Hand-over after the visit to the hosting company

They run servers with two power feeds each and keep overloading a feed when they add machines, because nobody at the rack can see the load. They need a metered 2U rack power distribution unit. It does not have to switch single outlets.

**Power**
- Feed: 200-240 V through a NEMA L6-30P plug, 24 A continuous.
- Outlets: twelve C13 and four C19 (IEC 60320 sheets F and J), in two equal banks. Each bank is protected at 20 A, and a trip in one must leave the other running.
- Current per bank and in total, 0 to 20 A a bank within 5%, shown on the unit and sent over 10/100 Ethernet (RJ45). It must still report after a trip. They also want an RJ12 serial port for set-up.

**Rack**
- EIA-310, 2U: 482.6 mm across, hole columns 465.1 apart, outer holes 76.2 apart in height, 450 clear between posts. A 2U panel is 88.1 high in a space of 88.9.
- It bolts to the front posts from the aisle. The outlets face the rear, where the server cords are.
- At most 140 mm deep without plugs, and 3.5 kg without the cord. One technician swaps it with a screwdriver, after unplugging.

**Handling and safety**
- A plug stays in by friction and comes out with 10 to 60 N.
- The unit survives 50 N on a C13 and 60 N on a C19, pushed or pulled, and 100 N on the cord.
- Bare mains parts stay 2 mm from each other and from earthed metal.
- Still indoor air up to 45 °C; the skin stays below 60 °C. IP20 is enough.

**Business**
- 4,000 a year, middle price.
- The maker is a sheet-metal and electrical assembly shop that also runs small presses and moulding machines. It has no press for a tool as large as the case, and hand wiring is its bottleneck.

## Design

**What the feed and the hands ask**

24 A at 208 V is 4,992 VA. A bank protected at 20 A is loaded to 16 A for long periods, so two full banks would draw 32 A. The user has to watch the total as well as each bank, and the display must show it. At 208 V both lines are live, so each bank needs both poles broken.

The mechanical cases are a plug pushed or pulled with 50 or 60 N, and 100 N on the cord. They land on a face full of holes.

**Sixteen outlets on one 2U face**

Two rows of eight fit the height. With the outlets upright, a row's flanges take 6 x 36 + 2 x 42.2 = 300 mm. Two breakers side by side take 109 and the cord bushing 27. That makes 436 mm, and only about 425 is free between the end plates' flanges. Laid on their sides, the flanges take 237 mm and everything fits, with the display and ports below the breakers.

The two C19 rows fill the height. A body 88.3 high would leave their cut-outs 4.45 mm from the floor's outer face and 3.45 from the top lip's, but it would be 0.2 over a 2U panel. I make it 88.1: the C19 flanges take only 2 x 42.2 + 0.2 = 84.6, and the cut-outs end 4.35 from the floor's face and 3.35 from the lip's. The breakers' windows end 3.3 from the lip's. Whether the panel stays flat so near to the bends has to be tried on the brake.

**One conductor for eight outlets**

Bought snap-in outlets would need three leads each, 48 in all, in a shop that is short of wiring hours. With the outlets on their sides, like contacts stand in a straight line. One round bar then serves all eight outlets of a row, and six bars replace the 48 leads.

Each bar is tinned copper, 2.8 across: 20 A / 6.16 mm² = 3.25 A/mm². It is threaded through the contacts' closed tails and soldered. One bent leg takes a crimp splice to its lead. The C19 rows lie 2.7 mm further from the middle than the C13 rows, so the C19 tails lean by that much to meet the same bars. Behind the outlets, bare poles stand 2.8 mm apart.

This means making our own outlets. At 48,000 C13 and 16,000 C19 a year, small moulds and progressive dies are reasonable.

**Inside an outlet**

Flange, shell and boss are one moulding in flame-retardant PA6-GF30. Three contacts go in from behind up to a shoulder, and an insert snaps on after them. The live metal starts 5.5 mm behind the outlet's face.

The contacts are tinned phosphor bronze, 0.6 thick. A 2 mm pin spreads each leaf by 0.36 (C13) or 0.45 (C19). I estimate 9 and 12 N a leaf. With six leaves and friction between 0.26 and 0.61, a C14 plug pulls out with about 14 to 33 N and a C20 with 19 to 44 N.

A push goes through the insert and its hooks to the flange. A pull goes through the shoulder to two barbs behind the panel. The barbs stand 1.4 mm behind the flange, which leaves room for paint and for the barb's swing, so an outlet has a little end play.

**A panel full of holes**

Between C13 cut-outs the steel columns are 7.25 mm wide, and between the C19s 6.4. Going from 1.0 to 1.5 mm sheet would stiffen them, but 0.2 m² of steel x 0.5 mm adds 0.8 kg and would use up the mass limit.

Instead, a rib 20 mm deep runs between the rows. Its web is at least 17.7 deep, which gives a second moment of 1 x 17.7³/12 = 462 mm⁴, against 0.3 for the 3.4 mm strip of panel between the C13 rows. Eight tabs are laser-welded behind the columns, and two tenons locate the rib.

**A case with open ends**

The chassis is floor, front and top lip in one piece. The cover is top, back and bottom lip. Ends folded up from the floor would save two parts, but each busbar is 260 mm long and slides in sideways, and from its corner to the nearer end of the case there is 131 mm at most. So the end plates are separate and go on later. They also carry the nuts for the rack brackets.

The brackets are 1.5 mm steel and sit flush with the plain back. Across them the unit is 446.7 mm, which leaves 1.65 a side between the posts, so their screws are countersunk.

**Breakers, and a meter that outlives a trip**

Each bank has a bought two-pole 20 A breaker. I choose the hydraulic-magnetic type because its trip current hardly shifts in a 45 °C rack, as a thermal one's would. The left breaker feeds the top row, the right one the bottom row.

One feed of each breaker passes through a 1000:1 current transformer. A single board behind the panel would bring mains up to the network jack, so there are two. The metering board lies on the floor over an insulating film. It carries the transformers and is to carry two 5 V supplies joined by diodes, fed ahead of the breakers. These supplies and the metering and network circuits are not in the model yet; their room on the boards has to be worked out. The display board stands behind the panel with the digits, three lamps, a button and both jacks. A six-way ribbon joins them, clamped to the floor away from the bars.

**Cord and earth**

A bought strain relief bushing snaps into a double-D hole, whose flats stop it turning. The lines end on a terminal block. The earth core goes to a stud on the floor, and from there to both rows and the cover. Each end plate has a bonding stud with a toothed washer. The steel is galvanised, so earth points masked from the paint do not rust.

**Processes at 4,000 a year**

- Chassis and cover: turret punch, brake, powder coat. This needs no large press tool, but asks for one thickness, corner reliefs and cut-outs clear of the bends.
- End plates, brackets and rib: small blanking dies, then the brake.
- Housings: injection moulds with two slides for the snap arms and hooks, with half a degree of draft.
- Inserts, display window and button: simple moulds.
- Contacts: progressive die, then tin.
- Busbars: wire bender, all six alike.
- Insulating film: steel-rule die. Boards: etched, placed and soldered.
- Bought: breakers, cord, bushing, terminal block, transformers, jacks and fasteners.

**Order of assembly**

1. Weld the rib and clinch the display standoffs into the chassis, coat it, then press in the floor's standoffs and studs.
2. Load contacts and inserts into the housings and snap the outlets into the panel.
3. Splice leads to the bars, sleeve the live splices, thread the bars in from the open ends and solder.
4. Fit window and display board, film and metering board, breakers and terminal block.
5. Fit the cord, earth first, and lead the feeds through the transformers.
6. Fit end plates, cover and brackets. Test earth bond, insulation and readings.

**Check against the brief**

- Outlets, two banks, separate trips: met by the layout, with six C13, two C19 and a 20 A breaker for each row. The bosses taper by about 0.3 mm with draft, so fit to sheets F and J is to be tested with gauges.
- 24 A continuous feed: cord and plug are rated 30 A; warming to be tested.
- Readings within 5%, Ethernet and serial: to be tested. Reporting after a trip: the meter's leads branch off ahead of the breakers, but its supplies must first be designed in; then to be tested.
- Rack width, holes and posts: met, at 482.6, 465.1, 76.2 and 446.7 in 450.
- Height: met, brackets and body are 88.1, which leaves 0.8 in the 88.9 space.
- Depth: met, 112 plus 10 for the bushing = 122 mm of the 140 allowed.
- Mass: estimated at 2.5 to 3 kg; to be weighed.
- Swap with a screwdriver: met, four rack screws.
- Plug force 10 to 60 N: to be tested.
- 50 and 60 N on outlets: to be tested. I estimate about 205 MPa in the panel's columns at 60 N, and such sheet usually yields at 250 or more, but DX51D guarantees no yield strength. The order has to name a grade that does, such as S250GD. From 205 to 250 is the case's thinnest margin of strength.
- 100 N on the cord: to be tested.
- 2 mm between bare mains parts: met behind the outlets at 2.8; boards and wiring to be tested.
- Skin below 60 °C: about 10 W over 0.2 m² at 8 W/m²K gives 6 K, so about 51 °C on average in the open. With neighbours close above and below, only some 0.1 m² cools, which gives 13 K and 58 °C. That is too close to call: the loss at 24 A has to be measured, and hot spots tested in a full rack.
- IP20: to be tested.
- Middle price: not costed.

design.py (build123d, millimetres) builds the pieces and their assembly, and ends with product, the parts list, where each made piece names the folder of its shop programs. Its other words: bodies: what moves as one, the first standing still; joins: how the copies of a body hold; joints: a tree, each at 0 in the pose drawn; holds_by: the pair that keeps a setting, or hand, or load; stops: copies that meet at the end of a range; cables: drawn only; order: each copy with the way it comes from, and how far; show: about six seconds of the product at work; along: threaded on before the wire is fixed; yearly: how many are made in a year; spec: the ratings, loads, sizes and flows of such a product; tools: tool points with their payload. Part 1 of 2:

FILE: design.py
"""Metered 2U rack PDU: 200-240 V, 24 A, two banks of six C13 and two C19 outlets."""
from itertools import accumulate, pairwise
from math import radians, tan
from types import SimpleNamespace

from build123d import *


# Case. Places on the front are (x, z), places on floor and cover (x, y).
WIDTH, HEIGHT, DEPTH = 443.7, 88.1, 112
END, MID = WIDTH / 2, HEIGHT / 2
SHEET, BEND_R = 1, 0.8
FLANGE, TOP_LIP, BOTTOM_LIP = 9.5, 17, 13
LIP_END = END - FLANGE - 0.5
RELIEF, RELIEF_DEPTH = SHEET, SHEET + BEND_R + 0.5
END_GAPS = [(-END - RELIEF, -LIP_END), (LIP_END, END + RELIEF)]  # in the lips
COLLAR_H = 1.1
EDGE_X = 215.9
EDGE_ZS = (-35.2, -12.8, 12.8, 35.2)
END_YS, BRACKET_ZS = (36, 86.8), (-25.4, 25.4)
LIP_XS, TOP_LIP_Y, BOTTOM_LIP_Y = (-175, -15, 145), 11, DEPTH - 8
EARTH_SCREW_AT = (-196.5, 79)
CLINCH_D, STANDOFF_D = 5.4, 4.2

# Screws: thread, pitch, length and head. Countersunk heads are undercut, and end inside the outer sheet.
CASE_SCREW = SimpleNamespace(d=3, pitch=0.5, length=4, head=5, head_h=0.9, cone=90, hole=3.6)
BRACKET_SCREW = SimpleNamespace(d=4, pitch=0.7, length=6, head=7.4, head_h=1.4, cone=90, hole=5.2)
BREAKER_SCREW = SimpleNamespace(d=3.5, pitch=0.794, length=4.76, head=6.8, head_h=2.1, hole=3.8)
PAN_SCREW = SimpleNamespace(d=3, length=6, head=5.6, head_h=2.4)

# Rack brackets: EIA-310, 19 inch, 2U; they are fitted flush with the plain back
RACK_WIDTH, RACK_HOLES, RACK_HEIGHT = 482.6, 465.1, 88.1
RACK_ZS, RACK_SLOT = [side * z for side in (-1, 1) for z in (6.35, 22.23, 38.1)], (10, 6.8)
BRACKET_T, BRACKET_R, BRACKET_LEG, BRACKET_CORNER = 1.5, 1.25, 84, 3

# Outlets: IEC 60320 sheets F and J. Outlines are (width, height, corner radius, key chamfer); pins are (x, y, turn).
# Flange, shell and boss are one moulding. The contacts go in from behind, up to a shoulder, and an insert snaps on after them.
C13 = SimpleNamespace(
    flange=(28, 36, 1), shell=(25.4, 33.2, 4, 7.8), groove=(23.2, 31, 3, 7.2), boss=(15.8, 23, 1.5, 4.6), boss_h=18,
    pins=[(-2, 7, 0), (2, 0, 180), (-2, -7, 0)], slot=4.6,
    leaf=4.8, throat=1.2, eyes=False,  # a pin of 2 spreads each leaf by 0.36, at 9 N; a plug pulls out with 14 to 33 N
    cores=[(-3.9, 0, 5.4, 2.4), (2.9, 7, 4, 2.4), (2.9, -7, 4, 2.4)],
    xs=[-162.5 + 33.05 * i for i in range(6)], row=18.5)
C19 = SimpleNamespace(
    flange=(34.6, 42.2, 2), shell=(28.8, 36.6, 5), groove=(26.8, 34.6, 4), boss=(20, 28, 3), boss_h=20,
    pins=[(-4, 6.5, -90), (4, 0, -90), (-4, -6.5, -90)], slot=6.6,
    leaf=5.4, throat=1, eyes=True,  # spread by 0.45, at 12 N; a plug pulls out with 19 to 44 N
    cores=[(4.2, 10, 8, 5), (4.2, -10, 8, 5), (-7.1, 3.2, 3, 3.6), (-7.1, -3.2, 3, 3.6), (-1.1, 3.6, 2.4, 4), (-1.1, -3.6, 2.4, 4)],
    xs=[41.5, 77.1], row=21.2)
FACE_T, SLOT_W, LEAD_IN, DRAFT, CUTOUT_PLAY = 2, 2.5, 0.4, 0.5, 0.2
BACK_T, NECK_L, CONTACT_PLAY = 1.4, 7, 0.1
CHAMBER_W = 5.1  # its walls stop a leaf that a pin pushes aside
ARM_W, ARM_L, ARM_SLIT, BARB, BARB_L, CATCH = 8, 13.5, 1.2, 0.8, 6, SHEET + 0.4  # the catch has room for thick sheet, a thick coat and the barb's swing
INSERT_T, INSERT_RIB, INSERT_RIB_H, PEG_H, WINDOW_SLIT = 2, (16, 1.2), 1.5, 1.5, 1
HOOK_T, HOOK_BARB, HOOK_NOSE, HOOK_PLAY = 1, 0.5, 1.8, 0.05

# A rib between the rows shares a plug's push and pull among the panel's narrow columns; two tenons locate it
RIB_XS = [(a + b) / 2 for a, b in pairwise(C13.xs + C19.xs)] + [C19.xs[-1] + 18]
RIB_DEPTH, RIB_TAB_W, RIB_TAB_L = 20, 5, 12
TENON_XS, TENON_W, TENON_PLAY = (C13.xs[1] + 8, C19.xs[-1]), 4, 0.1

# Contacts and busbars; depths count from the panel's face
LEAF_T, LEAF_R, LEAF_ROOT, BRIDGE_AT, BRIDGE_NECK, NECK_R = 0.6, 1.2, 11, 12.6, 1.3, 1.2
THROAT_AT, MOUTH, MOUTH_AT = 5.6, 2.5, 3.6  # live metal lies 5.5 behind the outlet's face: reinforced insulation
BUS_D, BUS_Y, BUS_PITCH, BUS_L, BUS_LEG, BUS_R, BUS_CHAMFER = 2.8, 36, 7, 260, 15, 5, 0.5  # the soldered joints lie 7.5 or more behind the nylon
LINE_FEED_X, EARTH_FEED_X = 91, -175
EARTH, LINES = 1, (0, 2)  # an outlet's pins, from the top
FORK, KNUCKLE, TOE_R, TOE_TIP = BUS_D + 0.2, 200, 1.8, 0.9  # each bar is threaded through the tails of its row, then soldered
EYE_W, EYE_X = 5.6, C19.row - C13.row
SPLICE_L, SPLICE_WALL, SPLICE_PITCH = 8, 0.7, 3.2
SLEEVE_T, SLEEVE_GRIP, SLEEVE_ON_BAR, SLEEVE_ON_LEAD = 0.5, 0.02, 10, 6  # heat-shrink tube over each live splice and its bar's end

# Breakers: two poles and one flat rocker, whose raised end is pressed to switch on
BREAKER_XS, POLE_ZS, BREAKER_HOLES = (122.2, 180.3), (73.9, 54.6), 42.2
BREAKER_L, BREAKER_DEEP, BREAKER_THREAD = 50.8, 47, 4.95
TAB, TAB_X, PUSH_ON = (0.8, 6.3, 8), 19, (5.5, 9.5, 21)  # push-on tabs 6.3 x 0.8 and their insulated terminals
BEZEL, BEZEL_H = (32.2, 19.2), 0.6
ROCKER_R, ROCKER_W, ROCKER_KINK, ROCKER_SWING, PIVOT_Y = 11, 16, -3.4, 20, 1.9

# Display and ports
WINDOW_AT, WINDOW, WINDOW_RIM, WINDOW_T = (128.6, 25), (20, 16.2), 2, 1.2
LAMPS_AT, LAMP_D = [(WINDOW_AT[0] + 8 * i, 38) for i in (-1, 0, 1)], 3
BUTTON_AT, BUTTON_D, BUTTON_H = (149.5, 25), 10.5, 1
RESET_AT, RESET_D = (110.2, 9.8), 1.8
SWITCH_H, STEM_D, STROKE, SOCKET_D = 14, 3.5, 0.25, 3.2  # the soft button is stretched over the stem
PANEL_PLAY, BOARD_PLAY, BACK_PLAY = 0.3, 0.5, 0.8  # beside what the panel holds, beside what the board holds, and behind the panel
BUTTON_FLANGE_Z = -SHEET - BACK_PLAY
RJ45 = SimpleNamespace(at=(169.7, 32), body=(17.3, 16.5), body_x=0.5, plug=11.9, ways=8, pegs=[(2.4, -5.7), (2.4, 5.7)])
RJ12 = SimpleNamespace(at=(168.4, 11.8), body=(17.2, 13.6), body_x=0, plug=9.9, ways=6, pegs=[(4.45, -5.08), (4.45, 5.08)])
PEG_HOLE, SHIELD_HOLE, SHIELD_TABS = 3.25, 1.65, [(-1.5, -7.9), (-1.5, 7.9)]
JACK_MOUTH, JACK_X, JACK_LAMP, JACK_LAMPS_AT = 6.85, -5, (2, 3), [(5.3, -6), (5.3, 6)]
JACK_DEEP = 10.5  # IEC 60603-7: the catch lies just behind a seated plug's latch shoulder

# Boards
BOARD_T, BOARD_HOLE = 1.6, 3.5  # the display board shifts on its screws until its jacks stand in their windows
DISPLAY_BOARD = SimpleNamespace(at=(154, 23.3), size=(108, 40.6), rise=16, holes=[(105, 39), (148, 11), (185.5, 39), (184, 11)], header=(104.5, 24))
METER_BOARD = SimpleNamespace(at=(15, 68), size=(130, 60), rise=8, holes=[(x, y) for x in (-45, 75) for y in (43, 93)], header=(70, 57))
BLIND_THREAD, CLINCH_GRIP = 8, 0.1  # a blind standoff's hexagon head, which is pressed flush into the sheet, is drawn as interference
CT_AT, CT_SIZE, CT_BORE = [(58, 70), (44, 85)], (11, 24), 9.5
MAINS_AT, MAINS_PITCH = (-44, 76), 7.5
RIBBON, RIBBON_PITCH, HEADER_H, HEADER_Z = ("+5V", "GND", "BANK1", "BANK2", "GOOD1", "GOOD2"), 2.5, 7, 3
RIBBON_CLAMP_AT, RIBBON_CLAMP = (99, METER_BOARD.header[1]), (12, 25, 5)  # it holds the ribbon on the floor, out of reach of the bare busbars
BARRIER, BARRIER_T, BARRIER_HOLE = (136, 61), 0.5, 5

# Cord entry: a strain relief bushing, snapped into a double-D hole
GLAND_AT, GLAND_D, GLAND_FLATS, GLAND_H, CORD_D = (-196.5, MID), 33.5, 27, 10, 17
GLAND_HOLE, GLAND_PLAY, GLAND_L, GLAND_BARB = (30, 24.5), 0.15, 12, 0.8  # diameter and flats
PLUG_AT, PLUG_D, PLUG_L = (-310, -120), 42, 70
JACKET_Y, CORE_D, LEAD_D, SUPPLY_LEAD_D = 31, 4.6, 3.6, 3  # 10, 12 and 14 AWG
BLOCK_AT, BLOCK, BLOCK_FOOT, BLOCK_HOLES = (-105, 69), (30, 36, 20), (14, 58, 6), (-24, 24)
BLOCK_POLES, BLOCK_WAYS, BLOCK_Z, BLOCK_ENTRY = (-9, 9), (-5, 0, 5), 10, 8
TIE_AT, TIE_W, TIE_T, TIE_BASE = (106, 88, 12), 3.6, 1.1, (19, 19, 1.5)  # it ties the breakers' four feeds to the floor
WIRE_IN = 2  # leads are drawn this far into their terminals; their bare ends are left off

# Earthing: the cord's stud on the floor, a stud through each end plate's flange, and a lead to a stud in the cover
STUD_AT, STUD_D, STUD_L, WASHER_T, NUT_H = (-172, 91), 4, 15, 0.5, 3.2
LUG_T, LUG_L, LUG_R, LUG_BARREL, LUG_TURNS = 1, 15, 3, 8, (180, -115, -60, -5)
BOND_Y, BOND_D, BOND_L, BOND_HOLE, SMALL_WASHER_T = sum(END_YS) / 2, 3, 8, 3.5, 0.4
COVER_STUD_AT, COVER_STUD_L, COVER_STUD_FLANGE = (-140, MID), 10, (5.5, 1)

# Mid-planes of the bent sections
HALF = SHEET / 2
CHASSIS_SECTION = [(DEPTH, HALF), (HALF, HALF), (HALF, HEIGHT - 3 * HALF), (TOP_LIP, HEIGHT - 3 * HALF)]
COVER_SECTION = [(0, HEIGHT - HALF), (DEPTH - HALF, HEIGHT - HALF), (DEPTH - HALF, 3 * HALF), (DEPTH - BOTTOM_LIP, 3 * HALF)]
BRACKET_SECTION = [(BRACKET_T / 2, DEPTH - BRACKET_LEG), (BRACKET_T / 2, DEPTH - BRACKET_T / 2), (RACK_WIDTH / 2 - END, DEPTH - BRACKET_T / 2)]
RIB_SECTION = [(RIB_DEPTH, -HALF), (HALF, -HALF), (HALF, -RIB_TAB_L)]

# Screws and cut-outs
EDGE_SCREWS = [(side * EDGE_X, MID + z) for side in (-1, 1) for z in EDGE_ZS]
END_SCREWS = [(side * EDGE_X, y) for side in (-1, 1) for y in END_YS]
TOP_SCREWS = END_SCREWS + [(x, TOP_LIP_Y) for x in LIP_XS]
FLOOR_SCREWS = END_SCREWS + [(x, BOTTOM_LIP_Y) for x in LIP_XS]
BLOCK_STUDS = [(BLOCK_AT[0], BLOCK_AT[1] + y) for y in BLOCK_HOLES]
BOND_STUDS = [(side * EDGE_X, BOND_Y) for side in (1, -1)]
BREAKER_SCREWS = [(x + side * BREAKER_HOLES / 2, z) for x in BREAKER_XS for side in (-1, 1) for z in POLE_ZS]
BRACKET_SCREWS = [(y, z) for y in END_YS for z in BRACKET_ZS]
PANEL_WINDOWS = [(at, (w + 2 * play, h + 2 * play)) for at, (w, h), play in
                 [*[((x, POLE_ZS[0]), BEZEL, PANEL_PLAY) for x in BREAKER_XS], (WINDOW_AT, WINDOW, PANEL_PLAY),
                  *[((kind.at[0] + kind.body_x, kind.at[1]), kind.body, BOARD_PLAY) for kind in (RJ45, RJ12)]]]
TENON_SLOTS, TENON_SLOT = [(x, MID) for x in TENON_XS], (TENON_W + 2 * TENON_PLAY, SHEET + 2 * TENON_PLAY)
PANEL_HOLES = {BUTTON_D + 2 * BOARD_PLAY: [BUTTON_AT], LAMP_D + 2 * BOARD_PLAY: LAMPS_AT, BREAKER_SCREW.hole: BREAKER_SCREWS, RESET_D: [RESET_AT], STANDOFF_D: DISPLAY_BOARD.holes}
FLOOR_HOLES = {STANDOFF_D: METER_BOARD.holes, STUD_D: [STUD_AT, *BLOCK_STUDS], BOND_D: BOND_STUDS}
ON_BASE, HANGING = (Align.CENTER, Align.CENTER, Align.MIN), (Align.CENTER, Align.CENTER, Align.MAX)


# Seats: z points out of the case
def front(at, depth=0):
    return Location((at[0], depth, at[1]), (90, 0, 0))


def level(at, z):
    return Location((*at, z))


def underside(at, z=0):
    return Location((*at, z), (180, 0, 0))


def end_face(at, x=0):
    return Location((x, *at), (0, 90, 0))


def outlet_places(kind):
    return [(x, MID + side * kind.row) for side in (1, -1) for x in kind.xs]


def floor_depth(kind):
    return kind.boss_h - FACE_T


def rear_depth(kind):
    return floor_depth(kind) + NECK_L


def corners(shape, grow=0):
    """An outlet outline as (x, y, radius), grown all round."""
    x, y, r = shape[0] / 2 + grow, shape[1] / 2 + grow, shape[2] + grow
    if len(shape) == 3:
        return [(-x, -y, r), (x, -y, r), (x, y, r), (-x, y, r)]
    key = shape[3] + 2 * grow * tan(radians(22.5)) / 2 ** 0.5
    return [(-x, -y, r), (x - key, -y, r / 2), (x, key - y, r / 2), (x, y - key, r / 2), (x - key, y, r / 2), (-x, y, r)]


def rounded(points):
    with BuildSketch() as sketch:
        Polygon(*[p[:2] for p in points], align=None)
        for x, y, r in (p for p in points if len(p) == 3):
            fillet(sketch.vertices().sort_by_distance((x, y, 0))[0], r)
    return sketch.sketch


def outline(shape, grow=0):
    return rounded(corners(shape, grow))


def double_d(d, flats):
    with BuildSketch() as sketch:
        Circle(d / 2)
        Rectangle(flats, d, mode=Mode.INTERSECT)
    return sketch.sketch


def bent(section, thickness=SHEET, radius=BEND_R):
    with BuildSketch() as sketch:
        with BuildLine():
            FilletPolyline(*section, radius=radius + thickness / 2)
        trace(line_width=thickness)
    return sketch.sketch


def channel(half_width):
    return [(-FLANGE, HALF - half_width), (-HALF, HALF - half_width), (-HALF, half_width - HALF), (-FLANGE, half_width - HALF)]


def countersink(seats, screw, thickness=SHEET):
    with Locations(*seats):
        CounterSinkHole(screw.hole / 2, screw.head / 2, thickness, screw.cone)


def tapped_collars(seats):
    with Locations(*seats):
        Cylinder((CASE_SCREW.d + SHEET) / 2, SHEET + COLLAR_H, align=HANGING)
        Hole(CASE_SCREW.d / 2, SHEET + COLLAR_H)


def notch_lip(corner, lip):
    """Stops a lip short of the end plates; there, beyond a relief, the wall runs on flat to the lip's level."""
    for x0, x1 in END_GAPS:
        with Locations(corner * Pos((x0 + x1) / 2, lip / 2)):
            Box(x1 - x0, lip, RELIEF_DEPTH, align=HANGING, mode=Mode.SUBTRACT)
        with Locations(corner * Pos((x0 + x1) / 2, HALF)):
            Box(x1 - x0 - 2 * RELIEF, SHEET, RELIEF_DEPTH, align=HANGING)


def make_chassis():
    with BuildPart() as part:
        with BuildSketch(Plane.YZ):
            add(bent(CHASSIS_SECTION))
        extrude(amount=END, both=True)
        notch_lip(level((0, 0), HEIGHT - SHEET), TOP_LIP)
        with BuildSketch(Plane.XZ):
            for kind in (C13, C19):
                cutout = outline(kind.shell, CUTOUT_PLAY)
                with Locations(*outlet_places(kind)):
                    add(cutout)
            for at, size in PANEL_WINDOWS:
                with Locations(at):
                    Rectangle(*size)
            with Locations(*TENON_SLOTS):
                Rectangle(*TENON_SLOT)
            with Locations(GLAND_AT):
                add(double_d(*GLAND_HOLE))
            for d, places in PANEL_HOLES.items():
                with Locations(*places):
                    Circle(d / 2)
        extrude(amount=-SHEET, mode=Mode.SUBTRACT)
        for d, places in FLOOR_HOLES.items():
            with Locations(*map(underside, places)):
                Hole(d / 2, SHEET)
        countersink([*map(front, EDGE_SCREWS), *map(underside, FLOOR_SCREWS)], CASE_SCREW)
        tapped_collars([front(EARTH_SCREW_AT), *[level((x, TOP_LIP_Y), HEIGHT - SHEET) for x in LIP_XS]])
    return part.part


def make_rib():
    with BuildPart() as part:
        with BuildSketch(*[Plane.YZ.offset(x) for x in RIB_XS]):
            add(bent(RIB_SECTION))
        extrude(amount=RIB_TAB_W / 2, both=True)
        with Locations(((RIB_XS[0] + RIB_XS[-1]) / 2, (RELIEF_DEPTH + RIB_DEPTH) / 2)):
            Box(RIB_XS[-1] - RIB_XS[0] + RIB_TAB_W, RIB_DEPTH - RELIEF_DEPTH, SHEET, align=HANGING)
        with Locations(*[(x, (RELIEF_DEPTH - SHEET) / 2) for x in TENON_XS]):
            Box(TENON_W, RELIEF_DEPTH + SHEET, SHEET, align=HANGING)
    return part.part


def make_cover():
    with BuildPart() as part:
        with BuildSketch(Plane.YZ):
            add(bent(COVER_SECTION))
        extrude(amount=END, both=True)
        notch_lip(underside((0, DEPTH), SHEET), BOTTOM_LIP)
        countersink([level(at, HEIGHT) for at in TOP_SCREWS], CASE_SCREW)
        tapped_collars([underside((x, BOTTOM_LIP_Y), SHEET) for x in LIP_XS])
    return part.part


def make_end_plate():
    half_y, half_z = DEPTH / 2 - SHEET, MID - SHEET
    with BuildPart() as part:
        with BuildSketch(Plane.XY.shift_origin((0, DEPTH / 2, 0))):
            add(bent(channel(half_y)))
        extrude(amount=half_z - RELIEF_DEPTH, both=True)
        with BuildSketch(Plane.XZ.offset(-DEPTH / 2)):
            add(bent(channel(half_z)))
        extrude(amount=half_y - RELIEF_DEPTH, both=True)
        x = EDGE_X - END
        tapped_collars([*[front((x, z), SHEET) for z in EDGE_ZS], *[level((x, y), half_z) for y in END_YS], *[underside((x, y), -half_z) for y in END_YS]])
        with Locations(*map(end_face, BRACKET_SCREWS)):
            Hole(CLINCH_D / 2, SHEET)
        with Locations(level((x, BOND_Y), half_z), underside((x, BOND_Y), -half_z)):  # in both flanges, so that one plate serves either end
            Hole(BOND_HOLE / 2, SHEET)
    return part.part


def make_rack_bracket():
    with BuildPart() as part:
        with BuildSketch():
            add(bent(BRACKET_SECTION, BRACKET_T, BRACKET_R))
        extrude(amount=RACK_HEIGHT / 2, both=True)
        fillet(part.edges().filter_by(Axis.Y).group_by(Axis.X)[-1] + part.edges().filter_by(Axis.X).group_by(Axis.Y)[0], BRACKET_CORNER)
        with BuildSketch(Plane.XZ.offset(-DEPTH)):
            with Locations(*[(RACK_HOLES / 2 - END, z) for z in RACK_ZS]):
                SlotOverall(*RACK_SLOT)
        extrude(amount=BRACKET_T, mode=Mode.SUBTRACT)
        countersink([end_face(at, BRACKET_T) for at in BRACKET_SCREWS], BRACKET_SCREW, BRACKET_T)
    return part.part


def pin_places(kind):
    return [Location((x, y, 0), turn) for x, y, turn in kind.pins]


def contact_places(kind, turned=False):
    """At the busbars' pitch. In the bottom row a C19's contacts are turned round, so that in both rows their eyes line up with the C13s' tails."""
    return [Location((x, BUS_PITCH * (EARTH - pin), 0), turn + 180 * (turned and kind.eyes)) for pin, (x, _, turn) in enumerate(kind.pins)]


def contact_reach(kind):
    return kind.leaf / 2 + BRIDGE_NECK + LEAF_R + LEAF_T


def hook_x(kind):
    return kind.groove[0] / 2 - 1


def plug_recess(kind):
    """The room that the plug's shroud enters, with the boss's place."""
    with BuildPart() as part:
        extrude(outline(kind.groove).moved(Pos(0, 0, FACE_T)), -kind.boss_h, taper=DRAFT)
        fillet(part.faces().sort_by(Axis.Z)[0].edges(), 0.5)
    return part.part


def chambers(kind):
    """Rooms for the leaves, pockets for the bridges, and cores, all open to the rear."""
    far, reach = kind.leaf / 2 + BRIDGE_NECK, contact_reach(kind) + CONTACT_PLAY
    near, behind = (far, reach) if kind.eyes else (kind.leaf / 2 + CONTACT_PLAY,) * 2
    with BuildPart() as part:
        with BuildSketch():
            with Locations(*contact_places(kind)), Locations(((far - near) / 2, 0)):
                RectangleRounded(near + far, CHAMBER_W, 0.4)
        extrude(amount=-rear_depth(kind), taper=-DRAFT)
        with BuildSketch(Plane.XY.offset(HOOK_PLAY - BRIDGE_AT)):
            with Locations(*contact_places(kind)), Locations(((reach - behind) / 2, 0)):
                RectangleRounded(behind + reach, FORK + 2 * (LEAF_T + CONTACT_PLAY), LEAF_R + LEAF_T)
        extrude(amount=BRIDGE_AT - HOOK_PLAY - rear_depth(kind), taper=-DRAFT)
        with BuildSketch():
            for x, y, w, h in kind.cores:
                with Locations((x, y)):
                    RectangleRounded(w, h, 0.8)
        extrude(amount=-rear_depth(kind), taper=-DRAFT)
    return part.part

def housing(kind):
    wall_x, back, catch = kind.shell[0] / 2, floor_depth(kind) + BACK_T, rear_depth(kind) + INSERT_T + HOOK_PLAY
    with BuildPart() as part:
        extrude(outline(kind.flange), FACE_T, taper=2)
        fillet(part.faces().sort_by(Axis.Z)[-1].edges(), 0.5)
        extrude(outline(kind.shell), -back, taper=DRAFT)
        add(plug_recess(kind), mode=Mode.SUBTRACT)
        for side in (Plane.YZ, Plane.YZ.rotated((0, 0, 180))):  # snap arms for the panel
            with BuildSketch(side.offset(wall_x)):
                Rectangle(ARM_W + 2 * ARM_SLIT, CATCH + ARM_L, align=(Align.CENTER, Align.MAX))
                with Locations((0, -CATCH)):
                    Rectangle(ARM_W, ARM_L, align=(Align.CENTER, Align.MAX), mode=Mode.SUBTRACT)
            extrude(amount=-2, mode=Mode.SUBTRACT)
        with BuildSketch(Plane.XZ):
            Polygon((wall_x - 0.3, -CATCH), (wall_x - 0.3, -CATCH - BARB_L), (wall_x + BARB, -CATCH - 0.6), (wall_x + BARB, -CATCH), align=None)
            mirror(about=Plane.YZ)
        extrude(amount=ARM_W / 2, both=True)
        with BuildSketch(Plane.XZ):  # hooks for the insert
            x, lean = hook_x(kind), (catch + HOOK_NOSE - back) * tan(radians(DRAFT))
            add(rounded([(x - HOOK_T - lean, BACK_T / 2 - back), (x - HOOK_T, -catch - HOOK_NOSE), (x - HOOK_BARB, -catch - HOOK_NOSE), (x + HOOK_BARB, -catch - 0.3),
                         (x + HOOK_BARB, -catch), (x, -catch), (x, -back, HOOK_T / 2), (x + HOOK_T, -back)]))
            mirror(about=Plane.YZ)
        extrude(amount=ARM_W / 2, both=True)
        add(boss(kind))
        add(chambers(kind), mode=Mode.SUBTRACT)
    return part.part


def boss(kind):
    """It rises from the groove's floor to the face, and runs on behind the floor as a neck."""
    with BuildPart() as part:
        extrude(outline(kind.boss).moved(Pos(0, 0, -floor_depth(kind))), kind.boss_h, taper=DRAFT)
        extrude(outline(kind.boss).moved(Pos(0, 0, -floor_depth(kind))), -NECK_L, taper=DRAFT)
        with BuildSketch():
            with Locations(*pin_places(kind)):
                Rectangle(kind.slot, SLOT_W)
        extrude(amount=FACE_T, mode=Mode.SUBTRACT)
        chamfer(part.faces().sort_by(Axis.Z)[-1].edges(), LEAD_IN)
    return part.part


def insert(kind):
    """A plate behind the contacts, with windows for their tails; z = 0 is its front."""
    with BuildPart() as part:
        extrude(outline(kind.shell, -0.3), -INSERT_T, taper=2)
        with BuildSketch():
            with GridLocations(2 * hook_x(kind) + HOOK_PLAY - HOOK_T - HOOK_BARB - 0.2, 0, 2, 1):
                Rectangle(HOOK_PLAY + HOOK_T + HOOK_BARB + 0.2, ARM_W + 2 * CONTACT_PLAY)
            with Locations(*contact_places(kind)):
                if kind.eyes:
                    with GridLocations(0, FORK + LEAF_T, 1, 2):
                        Rectangle(2 * (EYE_X + CONTACT_PLAY) + EYE_W, WINDOW_SLIT)
                else:
                    Rectangle(kind.leaf + 2 * CONTACT_PLAY, FORK + 2 * (LEAF_T + CONTACT_PLAY))
        extrude(amount=-INSERT_T, mode=Mode.SUBTRACT)
        if kind.eyes:  # a peg inside each bridge locates the contact, whichever way round it is
            with BuildSketch():
                with Locations(*contact_places(kind)):
                    SlotOverall(2 * (contact_reach(kind) - LEAF_T - CONTACT_PLAY), FORK + LEAF_T - WINDOW_SLIT - 0.6)
            extrude(amount=PEG_H, taper=2)
        else:  # ribs between the poles, whose tails stand close
            with BuildSketch(Plane.XY.offset(-INSERT_T)):
                with GridLocations(0, BUS_PITCH, 1, 2):
                    RectangleRounded(*INSERT_RIB, 0.5)
            extrude(amount=-INSERT_RIB_H, taper=2)
    return part.part


def leaf_section(kind):
    return [((gap + LEAF_T) / 2, -depth) for gap, depth in ((FORK, rear_depth(kind)), (FORK, LEAF_ROOT), (kind.throat, THROAT_AT), (MOUTH, MOUTH_AT))]


def bridge_section(kind):
    x, y = contact_reach(kind) - LEAF_T / 2, (FORK + LEAF_T) / 2
    return [(-kind.leaf / 2, -y), (x, -y), (x, y), (-kind.leaf / 2, y)]


def toe_section(kind):
    y = (FORK + LEAF_T) / 2
    return [(-y, -rear_depth(kind)), (-y, y - BUS_Y), (TOE_TIP, y - BUS_Y)]


def eye_tail(kind):
    """Its outline as (x, z, radius), from the leaf's rear edge round the eye and back."""
    root, left, right, r = kind.leaf / 2 + BRIDGE_NECK - 0.3, EYE_X - EYE_W / 2, EYE_X + EYE_W / 2, EYE_W / 2 - 0.1
    near, far = EYE_W / 2 - BUS_Y, -EYE_W / 2 - BUS_Y
    return [(root - EYE_W, -rear_depth(kind)), (left, near), (left, far, r), (right, far, r), (right, near), (root, -rear_depth(kind))]


def contact(kind):
    """Two leaves on a bridge grip the plug's pin. Their tails close round the busbar: a curl behind it and a toe before it (C13), or two eyes (C19)."""
    with BuildPart() as part:
        with BuildSketch(Plane.YZ):
            add(bent(leaf_section(kind), LEAF_T, LEAF_R))
            mirror(about=Plane.YZ)
        extrude(amount=kind.leaf / 2, both=True)
        with BuildSketch(Plane.XY.offset(-rear_depth(kind))):
            add(bent(bridge_section(kind), LEAF_T, LEAF_R))
        extrude(amount=rear_depth(kind) - BRIDGE_AT)
        fillet(part.edges().filter_by(Axis.Y).sort_by_distance((kind.leaf / 2, 0, -BRIDGE_AT))[:2], NECK_R)
        if kind.eyes:
            with BuildSketch(Plane.XZ.offset(FORK / 2), Plane.XZ.offset(-FORK / 2 - LEAF_T)):
                add(rounded(eye_tail(kind)))
                with Locations((EYE_X, -BUS_Y)):
                    Circle(FORK / 2, mode=Mode.SUBTRACT)
            extrude(amount=LEAF_T)
        else:
            with BuildSketch(Plane.YZ):
                with BuildLine():
                    curl = CenterArc((0, -BUS_Y), (FORK + LEAF_T) / 2, 0, -KNUCKLE)
                    Line(leaf_section(kind)[0], curl @ 0)
                trace(line_width=LEAF_T)
                add(bent(toe_section(kind), LEAF_T, TOE_R))
            extrude(amount=kind.leaf / 2, both=True)
    return part.part


def make_c13_housing():
    return housing(C13)


def make_c19_housing():
    return housing(C19)


def make_c13_insert():
    return insert(C13)


def make_c19_insert():
    return insert(C19)


def make_c13_contact():
    return contact(C13)


def make_c19_contact():
    return contact(C19)


def bent_bar(d, length):
    with BuildPart() as part:
        with BuildLine():
            FilletPolyline((-length, 0), (0, 0), (0, BUS_LEG), radius=BUS_R)
        with BuildSketch(Plane.YZ.offset(-length)):
            Circle(d / 2)
        sweep()
    return part.part


def make_busbar():
    """Straight, with a leg for its lead's splice."""
    with BuildPart() as part:
        add(bent_bar(BUS_D, BUS_L))
        chamfer([edge for face in part.faces().filter_by(GeomType.PLANE) for edge in face.edges()], BUS_CHAMFER)
    return part.part


def make_display_window():
    with BuildPart() as part:
        Box(*WINDOW, SHEET, align=ON_BASE)
        with BuildSketch():
            RectangleRounded(WINDOW[0] + 2 * WINDOW_RIM, WINDOW[1] + 2 * WINDOW_RIM, 1)
        extrude(amount=-WINDOW_T)
    return part.part


def make_button():
    stem_top, foot = SWITCH_H - DISPLAY_BOARD.rise, BUTTON_FLANGE_Z - 1.2
    with BuildPart() as part:
        with BuildSketch(Plane.XY.offset(BUTTON_FLANGE_Z)):
            Circle(BUTTON_D / 2)
        extrude(amount=BUTTON_H - BUTTON_FLANGE_Z)
        fillet(part.edges().sort_by(Axis.Z)[-1], 0.6)
        with BuildSketch(Plane.XY.offset(BUTTON_FLANGE_Z)):
            Circle(BUTTON_D / 2 + 1)
        extrude(amount=foot - BUTTON_FLANGE_Z)
        with BuildSketch(Plane.XY.offset(foot)):
            Circle(STEM_D / 2 + 1.2)
        extrude(amount=-2.5)
        with BuildSketch(Plane.XY.offset(stem_top)):
            Circle(SOCKET_D / 2)
        extrude(amount=-SWITCH_H, mode=Mode.SUBTRACT)
    return part.part


def on_board(board, at):
    return at[0] - board.at[0], at[1] - board.at[1]


def drilled_plate(board, size, hole, thickness):
    with BuildPart() as part:
        with BuildSketch():
            Rectangle(*size)
            with Locations(*[on_board(board, at) for at in board.holes]):
                Circle(hole / 2, mode=Mode.SUBTRACT)
        extrude(amount=thickness)
    return part.part


def make_display_board():
    with BuildPart() as part:
        add(drilled_plate(DISPLAY_BOARD, DISPLAY_BOARD.size, BOARD_HOLE, BOARD_T))
        for kind, places, d in ((RJ45, RJ45.pegs, PEG_HOLE), (RJ12, RJ12.pegs, PEG_HOLE), (RJ45, SHIELD_TABS, SHIELD_HOLE)):
            with Locations(on_board(DISPLAY_BOARD, kind.at)), Locations(*places):
                Hole(d / 2)
    return part.part


def make_meter_board():
    return drilled_plate(METER_BOARD, METER_BOARD.size, BOARD_HOLE, BOARD_T)


def make_barrier():
    return drilled_plate(METER_BOARD, BARRIER, BARRIER_HOLE, BARRIER_T)


# Bought parts
def make_breaker():
    pole = POLE_ZS[0] - POLE_ZS[1]
    with BuildPart() as part:
        with Locations((0, -pole / 2, -SHEET)):
            Box(BREAKER_L, 2 * pole, BREAKER_DEEP, align=HANGING)
            with GridLocations(BREAKER_HOLES, pole, 2, 2):
                Hole(BREAKER_SCREW.d / 2, BREAKER_THREAD)
        with Locations((0, -pole / 2, -SHEET - BREAKER_DEEP)), GridLocations(2 * TAB_X, pole, 2, 2):
            Box(*TAB, align=HANGING)
        with Locations((0, 0, BEZEL_H)):
            Box(*BEZEL, BEZEL_H + SHEET, align=HANGING)
        with BuildSketch(Plane.XZ.shift_origin((0, 0, -PIVOT_Y))):
            Circle(ROCKER_R + 0.1)
            Polygon((0, 0), Vector(0, -15), Vector(0, -15).rotate(Axis.Z, -ROCKER_SWING - 10), align=None)
        extrude(amount=ROCKER_W / 2 + 0.1, both=True, mode=Mode.SUBTRACT)
    return part.part


def make_rocker():
    face, reach = PIVOT_Y + BEZEL_H, 2 * ROCKER_R
    with BuildPart() as part:
        with BuildSketch(Plane.XZ):
            Circle(ROCKER_R)
            Polygon((-reach, face), (ROCKER_KINK, face), (ROCKER_KINK + reach, face + reach * tan(radians(ROCKER_SWING))), (0, reach), align=None, mode=Mode.SUBTRACT)
            Polygon((0, 0), Vector(0, -13), Vector(0, -13).rotate(Axis.Z, -10), align=None)
        extrude(amount=ROCKER_W / 2, both=True)
    return part.part


def make_push_on():
    with BuildPart() as part:
        Box(*PUSH_ON, align=HANGING)
        fillet(part.edges().filter_by(Axis.Z), 1.5)
        Box(TAB[0] - 0.06, *TAB[1:], align=HANGING, mode=Mode.SUBTRACT)  # its spring stands closer than the tab is thick
        with Locations(underside((0, 0), -PUSH_ON[2])):
            Hole(LEAD_D / 2 + 0.2, 6)
    return part.part


def make_splice():
    """As crimped: the busbar lies on the axis, the lead beside it."""
    with BuildPart() as part:
        with BuildSketch(Plane.YZ):
            with Locations((SPLICE_PITCH / 2, 0)):
                SlotCenterToCenter(SPLICE_PITCH, BUS_D + 2 * SPLICE_WALL)
            with Locations((0, 0), (SPLICE_PITCH, 0)):
                Circle(BUS_D / 2, mode=Mode.SUBTRACT)
        extrude(amount=SPLICE_L / 2, both=True)
    return part.part


def make_splice_sleeve():
    """Shrunk over the busbar's bend and leg, the splice and the lead; on the lead it is drawn as wide as on the splice"""
    with BuildPart() as part:
        for wall, mode in ((SLEEVE_T, Mode.ADD), (-SLEEVE_GRIP, Mode.SUBTRACT)):
            add(bent_bar(BUS_D + 2 * wall, SLEEVE_ON_BAR), mode=mode)
            with BuildSketch(Plane.XZ.offset(BUS_CHAMFER - BUS_LEG - SLEEVE_ON_LEAD)):
                with Locations((-SPLICE_PITCH / 2, 0)):
                    SlotCenterToCenter(SPLICE_PITCH, BUS_D + 2 * (SPLICE_WALL + wall))
            extrude(amount=SLEEVE_ON_LEAD + SPLICE_L + SLEEVE_T + wall, mode=mode)
    return part.part


def make_ribbon_clamp():
    """Drawn shut on the ribbon, without its hinge and latch"""
    with BuildPart() as part:
        Box(*RIBBON_CLAMP, align=ON_BASE)
        with Locations((0, 0, RIBBON_CLAMP[2] / 2)):
            Box(RIBBON_CLAMP[0], len(RIBBON) * RIBBON_PITCH, RIBBON_PITCH / 2, mode=Mode.SUBTRACT)
    return part.part


def make_gland():
    """Drawn shut, and without the hinged wedge that kinks and grips the jacket"""
    d, flats = (size - 2 * GLAND_PLAY for size in GLAND_HOLE)
    with BuildPart() as part:
        with Locations((0, 0, -CATCH)):
            Cone(d / 2 - 1.5, d / 2 + GLAND_BARB, GLAND_L - CATCH, align=HANGING)
        Box(flats, GLAND_D, GLAND_L, align=HANGING, mode=Mode.INTERSECT)
        extrude(double_d(d, flats), -CATCH)
        extrude(double_d(GLAND_D, GLAND_FLATS), GLAND_H)
        fillet(part.faces().sort_by(Axis.Z)[-1].edges(), 0.8)
        Hole(CORD_D / 2)
    return part.part


def make_cable_tie():
    """On its self-adhesive base."""
    bundle, foot = 2 * LEAD_D, SHEET - TIE_AT[2]
    with BuildPart() as part:
        with BuildSketch(Plane.YZ):
            RectangleRounded(bundle + 2 * TIE_T, bundle + 2 * TIE_T, LEAD_D / 2 + TIE_T)
            RectangleRounded(bundle, bundle, LEAD_D / 2, mode=Mode.SUBTRACT)
        extrude(amount=TIE_W / 2, both=True)
        with Locations((0, 0, bundle / 2)):
            Box(TIE_W + 2, 5, 4, align=ON_BASE)
        with Locations((0, 0, foot)):
            Box(*TIE_BASE, align=ON_BASE)
            Box(2 * TIE_W, LEAD_D, -foot - bundle / 2, align=ON_BASE)
    return part.part


def make_cover_stud():
    d, h = COVER_STUD_FLANGE
    with BuildPart() as part:
        Cylinder(d / 2, h, align=ON_BASE)
        Cylinder(STUD_D / 2, COVER_STUD_L, align=ON_BASE)
    return part.part


def hex_nut(d, flats, height):
    with BuildPart() as part:
        with BuildSketch():
            RegularPolygon(flats / 2, 6, major_radius=False, rotation=30)
            Circle(d / 2, mode=Mode.SUBTRACT)
        extrude(amount=height)
    return part.part


def make_plug():
    """NEMA L6-30P, moulded on the cord; the cord enters at z = 0."""
    with BuildPart() as part:
        Cone(CORD_D / 2 + 3, PLUG_D / 2 - 3, PLUG_L / 2, align=ON_BASE)
        with Locations((0, 0, PLUG_L / 2)):
            Cylinder(PLUG_D / 2, PLUG_L / 2, align=ON_BASE)
        fillet(part.edges().filter_by(GeomType.CIRCLE).group_by(SortBy.RADIUS)[-1], 2)
    return part.part


def make_plug_blade():
    """The three blades are drawn alike, without the earth blade's key"""
    with BuildPart() as part:
        with BuildSketch(Plane.XZ):
            with Locations((12.7, PLUG_L)):
                Rectangle(1.8, 22, align=(Align.CENTER, Align.MIN))
        revolve(revolution_arc=48)
    return part.part


def make_terminal_block():
    with BuildPart() as part:
        Box(*BLOCK, align=ON_BASE)
        Box(*BLOCK_FOOT, align=ON_BASE)
        with Locations(*[(0, y) for y in BLOCK_HOLES]):
            Hole(STUD_D / 2 + 0.4)
        for side, wire, ys in ((-1, CORE_D, BLOCK_POLES), (1, LEAD_D, [pole + way for pole in BLOCK_POLES for way in BLOCK_WAYS])):
            with Locations(*[end_face((y, BLOCK_Z), side * (BLOCK[0] - BLOCK_ENTRY) / 2) for y in ys]):
                Cylinder(wire / 2 + 0.2, BLOCK_ENTRY, mode=Mode.SUBTRACT)
            with Locations(*[(side * (BLOCK[0] - BLOCK_ENTRY) / 2, y, BLOCK[2]) for y in ys]):  # a well over each clamp screw
                Hole(wire / 2 + 0.2, 4)
    return part.part


def make_current_transformer():
    thick, across = CT_SIZE
    with BuildPart() as part:
        with BuildSketch(Plane.YZ):
            Rectangle(across, across / 2, align=(Align.CENTER, Align.MIN))
            with Locations((0, across / 2)):
                Circle(across / 2)
                Circle(CT_BORE / 2, mode=Mode.SUBTRACT)
        extrude(amount=thick / 2, both=True)
    return part.part


def make_display():
    height = DISPLAY_BOARD.rise - SHEET - WINDOW_T - BACK_PLAY
    with BuildPart() as part:
        Box(*WINDOW, height, align=ON_BASE)
        with BuildSketch(Plane.XY.offset(height)):
            with GridLocations(WINDOW[0] / 2, 0, 2, 1):
                with GridLocations(0, 5, 1, 3):
                    Rectangle(3.8, 0.9)
                with GridLocations(5.2, 5, 2, 2):
                    Rectangle(0.9, 3.8)
        extrude(amount=-0.1, mode=Mode.SUBTRACT)
    return part.part


def make_lamp():
    with BuildPart() as part:
        Cylinder(LAMP_D / 2 + 1, DISPLAY_BOARD.rise - 4, align=ON_BASE)
        Cylinder(LAMP_D / 2, DISPLAY_BOARD.rise + 1.2, align=ON_BASE)
        fillet(part.edges().sort_by(Axis.Z)[-1], 1.2)
    return part.part


def plunger(play=0, stroke=0):
    with BuildPart() as part:
        with Locations((0, 0, 2 - stroke)):
            Cylinder(STEM_D / 2 + 0.5 + play, 0.8 + stroke, align=ON_BASE)
            Cylinder(STEM_D / 2 + play, SWITCH_H - 2, align=ON_BASE)
    return part.part


def make_switch():
    with BuildPart() as part:
        Box(6, 6, 3.6, align=ON_BASE)
        add(plunger(0.05, STROKE), mode=Mode.SUBTRACT)
    return part.part


def jack(kind):
    """Upright modular jack, IEC 60603-7, with its latch toward +x."""
    height, latch_x = DISPLAY_BOARD.rise, JACK_X + JACK_MOUTH
    with BuildPart() as part:
        with Locations((kind.body_x, 0)):
            Box(*kind.body, height, align=ON_BASE)
        with Locations(*kind.pegs):
            Cylinder(PEG_HOLE / 2 - 0.1, BOARD_T + 1, align=HANGING)
        for x, w, h, top in ((JACK_X, JACK_MOUTH, kind.plug, 0), (latch_x, 1.6, 6.3, 0), (latch_x, 4, 4.1, 0), (latch_x, 4, 6.3, 1.5)):
            with Locations((x + w / 2, 0, height - top)):
                Box(w, h, JACK_DEEP - top, align=HANGING, mode=Mode.SUBTRACT)
        if kind is RJ45:
            with Locations(*[(*at, height) for at in JACK_LAMPS_AT]):
                Box(*JACK_LAMP, 2, align=HANGING, mode=Mode.SUBTRACT)
    return part.part


def jack_contacts(kind):
    floor = DISPLAY_BOARD.rise - JACK_DEEP
    with BuildPart() as part:
        with BuildSketch(Plane.XZ):
            Polygon((JACK_X, DISPLAY_BOARD.rise - 3), (JACK_X + 2.4, floor), (JACK_X + 2.8, floor), (JACK_X, DISPLAY_BOARD.rise - 1.2), align=None)
        wire = extrude(amount=0.23, both=True, mode=Mode.PRIVATE)
        with GridLocations(0, 1.02, 1, kind.ways):
            add(wire)
        with Locations((JACK_X + 2.6, 0, floor)):
            Box(1, 1.02 * kind.ways, 0.5, align=ON_BASE)
    return part.part


def cross_recess(top, d):
    with Locations((0, 0, top)), PolarLocations(0, 2, angular_range=180):
        Wedge(0.7, 0.55 * d, d, 0, 0.35 * d, 0.7, 0.65 * d, rotation=(-90, 0, 0), align=(Align.CENTER, Align.MIN, Align.CENTER), mode=Mode.SUBTRACT)


def countersunk_screw(screw):
    with BuildPart() as part:
        Cone(screw.head / 2 - screw.head_h * tan(radians(screw.cone / 2)), screw.head / 2, screw.head_h, align=HANGING)
        Cylinder(screw.d / 2, screw.length, align=HANGING)
        cross_recess(0, screw.d)
    return part.part


def pan_head_screw(screw):
    with BuildPart() as part:
        Cylinder(screw.head / 2, screw.head_h, align=ON_BASE)
        fillet(part.edges().sort_by(Axis.Z)[-1], 1.2)
        Cylinder(screw.d / 2, screw.length, align=HANGING)
        cross_recess(screw.head_h, screw.d)
    return part.part


def sleeve(d, bore, height, floor=0):
    with BuildPart() as part:
        Cylinder(d / 2, height, align=ON_BASE)
        if bore:
            with Locations((0, 0, floor)):
                Cylinder(bore / 2, height, align=ON_BASE, mode=Mode.SUBTRACT)
    return part.part


def make_clinch_nut():
    with BuildPart() as part:
        Cylinder(3.95, 2, align=ON_BASE)
        Cylinder(CLINCH_D / 2, 0.9, align=HANGING)
        Hole(BRACKET_SCREW.d / 2)
    return part.part

def make_ring_lug():
    with BuildPart() as part:
        with BuildSketch():
            Circle(4.5)
            Rectangle(LUG_L, 4, align=(Align.MIN, Align.CENTER))
            Circle(STUD_D / 2 + 0.15, mode=Mode.SUBTRACT)
        extrude(amount=LUG_T)
        with Locations(end_face((0, LUG_R), LUG_L)):
            Cylinder(LUG_R, LUG_BARREL, align=HANGING)
            Hole(LUG_R - 0.7, LUG_BARREL - 0.5)
    return part.part


OUTLETS = {"C13": C13, "C19": C19}
ENDS = [Location((END, 0, MID)), Location((-END, 0, MID), (0, 180, 0))]
CONTACT_PLACES = {name: [front(at) * place for at in outlet_places(kind) for place in contact_places(kind, at[1] < MID)] for name, kind in OUTLETS.items()}
BUS_PLACES = [Location((EARTH_FEED_X if pin == EARTH else LINE_FEED_X, BUS_Y, MID + side * C13.row + y), (0, 180 * (pin == EARTH), 0))
              for side in (1, -1) for pin, (_, y, _) in enumerate(C13.pins)]
SPLICE_PLACES = [place * Location((0, BUS_LEG - BUS_CHAMFER - SPLICE_L / 2, 0), 90) for place in BUS_PLACES]
LINE_BARS = [3 * bank + pin + 1 for bank in (0, 1) for pin in LINES]
METER_TOP = METER_BOARD.rise + BOARD_T
FLOOR_STACK = {"Toothed washer-1": WASHER_T, "Ring lug-1": LUG_T, "Toothed washer-2": WASHER_T, "Earth nut-1": NUT_H,  # the cord's lug has a nut of its own
               "Ring lug-2": LUG_T, "Ring lug-3": LUG_T, "Ring lug-4": LUG_T, "Toothed washer-3": WASHER_T, "Earth nut-2": NUT_H}
COVER_STACK = {"Ring lug-5": LUG_T, "Toothed washer-4": WASHER_T, "Earth nut-3": NUT_H}
COVER_STUD = front(COVER_STUD_AT, DEPTH - SHEET)
ON_STUD = {name: seat * Pos(0, 0, z) for seat, stack, start in ((level(STUD_AT, 0), FLOOR_STACK, SHEET), (COVER_STUD, COVER_STACK, COVER_STUD_FLANGE[1]))
           for name, z in zip(stack, accumulate(stack.values(), initial=start))}
LUG_PLACES = [ON_STUD[f"Ring lug-{i}"] * Rot(0, 0, turn) for i, turn in enumerate((*LUG_TURNS, 0), 1)]
TAB_PLACES = [front((x + side * TAB_X, z), SHEET + BREAKER_DEEP) for x in BREAKER_XS for z in POLE_ZS for side in (-1, 1)]
PLUG_PLACE = Location((*PLUG_AT, PLUG_D / 2), (0, -90, 0))

if __name__ == "__main__":
    c13_housing, c13_insert, c13_contact = make_c13_housing(), make_c13_insert(), make_c13_contact()
    c19_housing, c19_insert, c19_contact = make_c19_housing(), make_c19_insert(), make_c19_contact()
    end_plate, bracket, busbar, breaker, rocker = make_end_plate(), make_rack_bracket(), make_busbar(), make_breaker(), make_rocker()
    case_screw, bracket_screw = map(countersunk_screw, (CASE_SCREW, BRACKET_SCREW))
    pan_screw, breaker_screw = map(pan_head_screw, (PAN_SCREW, BREAKER_SCREW))
    clinch_nut, lug, transformer = make_clinch_nut(), make_ring_lug(), make_current_transformer()
    lamp, switch, stem, blade, earth_nut = make_lamp(), make_switch(), plunger(), make_plug_blade(), hex_nut(STUD_D, 7, NUT_H)
    rise = DISPLAY_BOARD.rise
    standoff, blind_standoff = sleeve(STANDOFF_D, PAN_SCREW.d, METER_BOARD.rise), sleeve(STANDOFF_D + CLINCH_GRIP, PAN_SCREW.d, rise, rise - BLIND_THREAD)
    jack_lamp, splice, splice_sleeve, push_on = Box(*JACK_LAMP, 2, align=HANGING), make_splice(), make_splice_sleeve(), make_push_on()
    stud, bond_stud, bond_nut = sleeve(STUD_D, 0, STUD_L), sleeve(BOND_D, 0, BOND_L), hex_nut(BOND_D, 5.5, 2.4)
    toothed_washer, small_washer = sleeve(8, STUD_D + 0.3, WASHER_T), sleeve(6, BOND_D + 0.2, SMALL_WASHER_T)  # their teeth are left off
    block_washer, block_nut, foot = sleeve(9, STUD_D + 0.3, 0.8), hex_nut(STUD_D, 7, NUT_H) + sleeve(6.6, STUD_D, 5), SHEET + BLOCK_FOOT[2]
    assembly = Compound(children=[
        Location() * make_chassis(),  # Chassis-1
        Location((0, SHEET, MID + HALF)) * make_rib(),  # Rib-1
        Location() * make_cover(),  # Cover-1
        *[end * end_plate for end in ENDS],  # End plate
        *[end * bracket for end in ENDS],  # Rack bracket
        *[front(at) * c13_housing for at in outlet_places(C13)],  # C13 housing
        *[front(at, rear_depth(C13)) * c13_insert for at in outlet_places(C13)],  # C13 insert
        *[place * c13_contact for place in CONTACT_PLACES["C13"]],  # C13 contact
        *[front(at) * c19_housing for at in outlet_places(C19)],  # C19 housing
        *[front(at, rear_depth(C19)) * c19_insert for at in outlet_places(C19)],  # C19 insert
        *[place * c19_contact for place in CONTACT_PLACES["C19"]],  # C19 contact
        *[place * busbar for place in BUS_PLACES],  # Busbar
        *[place * splice for place in SPLICE_PLACES],  # Splice
        *[BUS_PLACES[i - 1] * splice_sleeve for i in LINE_BARS],  # Splice sleeve
        *[front((x, POLE_ZS[0])) * breaker for x in BREAKER_XS],  # Breaker
        *[front((x, POLE_ZS[0]), PIVOT_Y) * rocker for x in BREAKER_XS],  # Rocker
        *[place * push_on for place in TAB_PLACES],  # Push-on terminal
        front(WINDOW_AT, SHEET) * make_display_window(),  # Display window-1
        front(BUTTON_AT) * make_button(),  # Button-1
        front(DISPLAY_BOARD.at, rise + BOARD_T) * make_display_board(),  # Display board-1
        front(WINDOW_AT, rise) * make_display(),  # LED display-1
        *[front(at, rise) * lamp for at in LAMPS_AT],  # Bank LED
        *[front(at, rise) * switch for at in (BUTTON_AT, RESET_AT)],  # Switch
        *[front(at, rise) * stem for at in (BUTTON_AT, RESET_AT)],  # Switch plunger
        front(RJ45.at, rise) * jack(RJ45),  # Network jack-1
        front(RJ45.at, rise) * jack_contacts(RJ45),  # Network jack contacts-1
        *[front(RJ45.at) * Pos(at) * jack_lamp for at in JACK_LAMPS_AT],  # Network jack LED
        front(RJ12.at, rise) * jack(RJ12),  # Serial jack-1
        front(RJ12.at, rise) * jack_contacts(RJ12),  # Serial jack contacts-1
        level(METER_BOARD.at, SHEET) * make_barrier(),  # Barrier-1
        level(METER_BOARD.at, METER_BOARD.rise) * make_meter_board(),  # Meter board-1
        *[level(at, METER_TOP) * transformer for at in CT_AT],  # Current transformer
        level(BLOCK_AT, SHEET) * make_terminal_block(),  # Terminal block-1
        *[level(at, 0) * stud for at in BLOCK_STUDS],  # Block stud
        *[level(at, foot) * block_washer for at in BLOCK_STUDS],  # Block washer
        *[level(at, foot + 0.8) * block_nut for at in BLOCK_STUDS],  # Block nut
        front(GLAND_AT) * make_gland(),  # Cord gland-1
        Location(TIE_AT) * make_cable_tie(),  # Cable tie-1
        level(RIBBON_CLAMP_AT, SHEET) * make_ribbon_clamp(),  # Ribbon clamp-1
        PLUG_PLACE * make_plug(),  # Plug-1
        *[PLUG_PLACE * Rot(0, 0, 120 * i) * blade for i in range(3)],  # Plug blade
        level(STUD_AT, 0) * stud,  # Earth stud-1
        COVER_STUD * make_cover_stud(),  # Cover stud-1
        *[ON_STUD[f"Toothed washer-{i}"] * toothed_washer for i in (1, 2, 3, 4)],  # Toothed washer
        *[place * lug for place in LUG_PLACES],  # Ring lug
        *[ON_STUD[f"Earth nut-{i}"] * earth_nut for i in (1, 2, 3)],  # Earth nut
        *[level(at, 0) * bond_stud for at in BOND_STUDS],  # Bonding stud
        *[level(at, 2 * SHEET) * small_washer for at in BOND_STUDS],  # Bonding washer
        *[level(at, 2 * SHEET + SMALL_WASHER_T) * bond_nut for at in BOND_STUDS],  # Bonding nut
        front(EARTH_SCREW_AT) * small_washer,  # Earth screw washer-1
        front(EARTH_SCREW_AT, -SMALL_WASHER_T) * pan_screw,  # Earth screw-1
        *[level(at, 0) * standoff for at in METER_BOARD.holes],  # Standoff
        *[front(at) * Rot(180, 0, 0) * blind_standoff for at in DISPLAY_BOARD.holes],  # Blind standoff
        *[end * end_face(at, -SHEET) * Rot(180, 0, 0) * clinch_nut for end in ENDS for at in BRACKET_SCREWS],  # Clinch nut
        *[front(at, rise + BOARD_T) * Rot(180, 0, 0) * pan_screw for at in DISPLAY_BOARD.holes],  # Board screw
        *[level(at, METER_TOP) * pan_screw for at in METER_BOARD.holes],  # Board screw
        *[front(at) * breaker_screw for at in BREAKER_SCREWS],  # Breaker screw
        *[front(at) * case_screw for at in EDGE_SCREWS],  # Panel screw
        *[underside(at) * case_screw for at in FLOOR_SCREWS],  # Case screw
        *[level(at, HEIGHT) * case_screw for at in TOP_SCREWS],  # Case screw
        *[end * end_face(at, BRACKET_T) * bracket_screw for end in ENDS for at in BRACKET_SCREWS],  # Bracket screw
    ])


def copies(name, last, first=1):
    return [f"{name}-{i}" for i in range(first, last + 1)]


def made(name, material, finish):
    return {name: {"folder": name.lower().replace(" ", "_"), "material": material, "finish": finish}}


def thread(male, d, pitch, start, end):
    return {"male": male, "d": d, "pitch": pitch, "from": start, "to": end}


def bought_screw(name, screw, finish, start):
    return {"bought": name, "material": "steel", "finish": finish, "threads": [thread(True, screw.d, screw.pitch, (0, 0, -start), (0, 0, -screw.length))]}


def case_screw_kind(screw, plating, finish):
    return bought_screw(f"countersunk cross-recess screw M{screw.d} x {screw.length}, undercut head with teeth under it, {plating}", screw, finish, screw.head_h)


def cable(d, finish, *stations):
    """A station is a place with its heading, or a place alone, where the cable heads from the place before to the next."""
    places = [Vector(station[0] if len(station) == 2 else station) for station in stations]
    ways = [station[1] if len(station) == 2 else (places[i + 1] - places[i - 1]).normalized() for i, station in enumerate(stations)]
    return {"d": d, "finish": finish, "through": [["case", tuple(at), tuple(way)] for at, way in zip(places, ways)]}


def into_splice(pin, bank, short=0):
    return (SPLICE_PLACES[3 * bank + pin] * Pos(SPLICE_L / 2 + short, SPLICE_PITCH)).position, BEFORE


def through_transformer(bank):
    x, y = CT_AT[bank]
    return [((x + side * CT_SIZE[0] / 2, y, METER_TOP + CT_SIZE[1] / 2), RIGHT) for side in (-1, 1)]


def in_tie(line, bank):
    x, y, z = TIE_AT
    return (x, y + (bank - 0.5) * LEAD_D, z + (0.5 - line) * LEAD_D), RIGHT


def cord():
    x, z = GLAND_AT
    return cable(CORD_D, "black rubber", ((*PLUG_AT, PLUG_D / 2), RIGHT), ((x - 22, -85, 28), (0.6, 0.8, 0.2)), ((x, -GLAND_H, z), BEHIND), ((x, JACKET_Y, z), BEHIND))
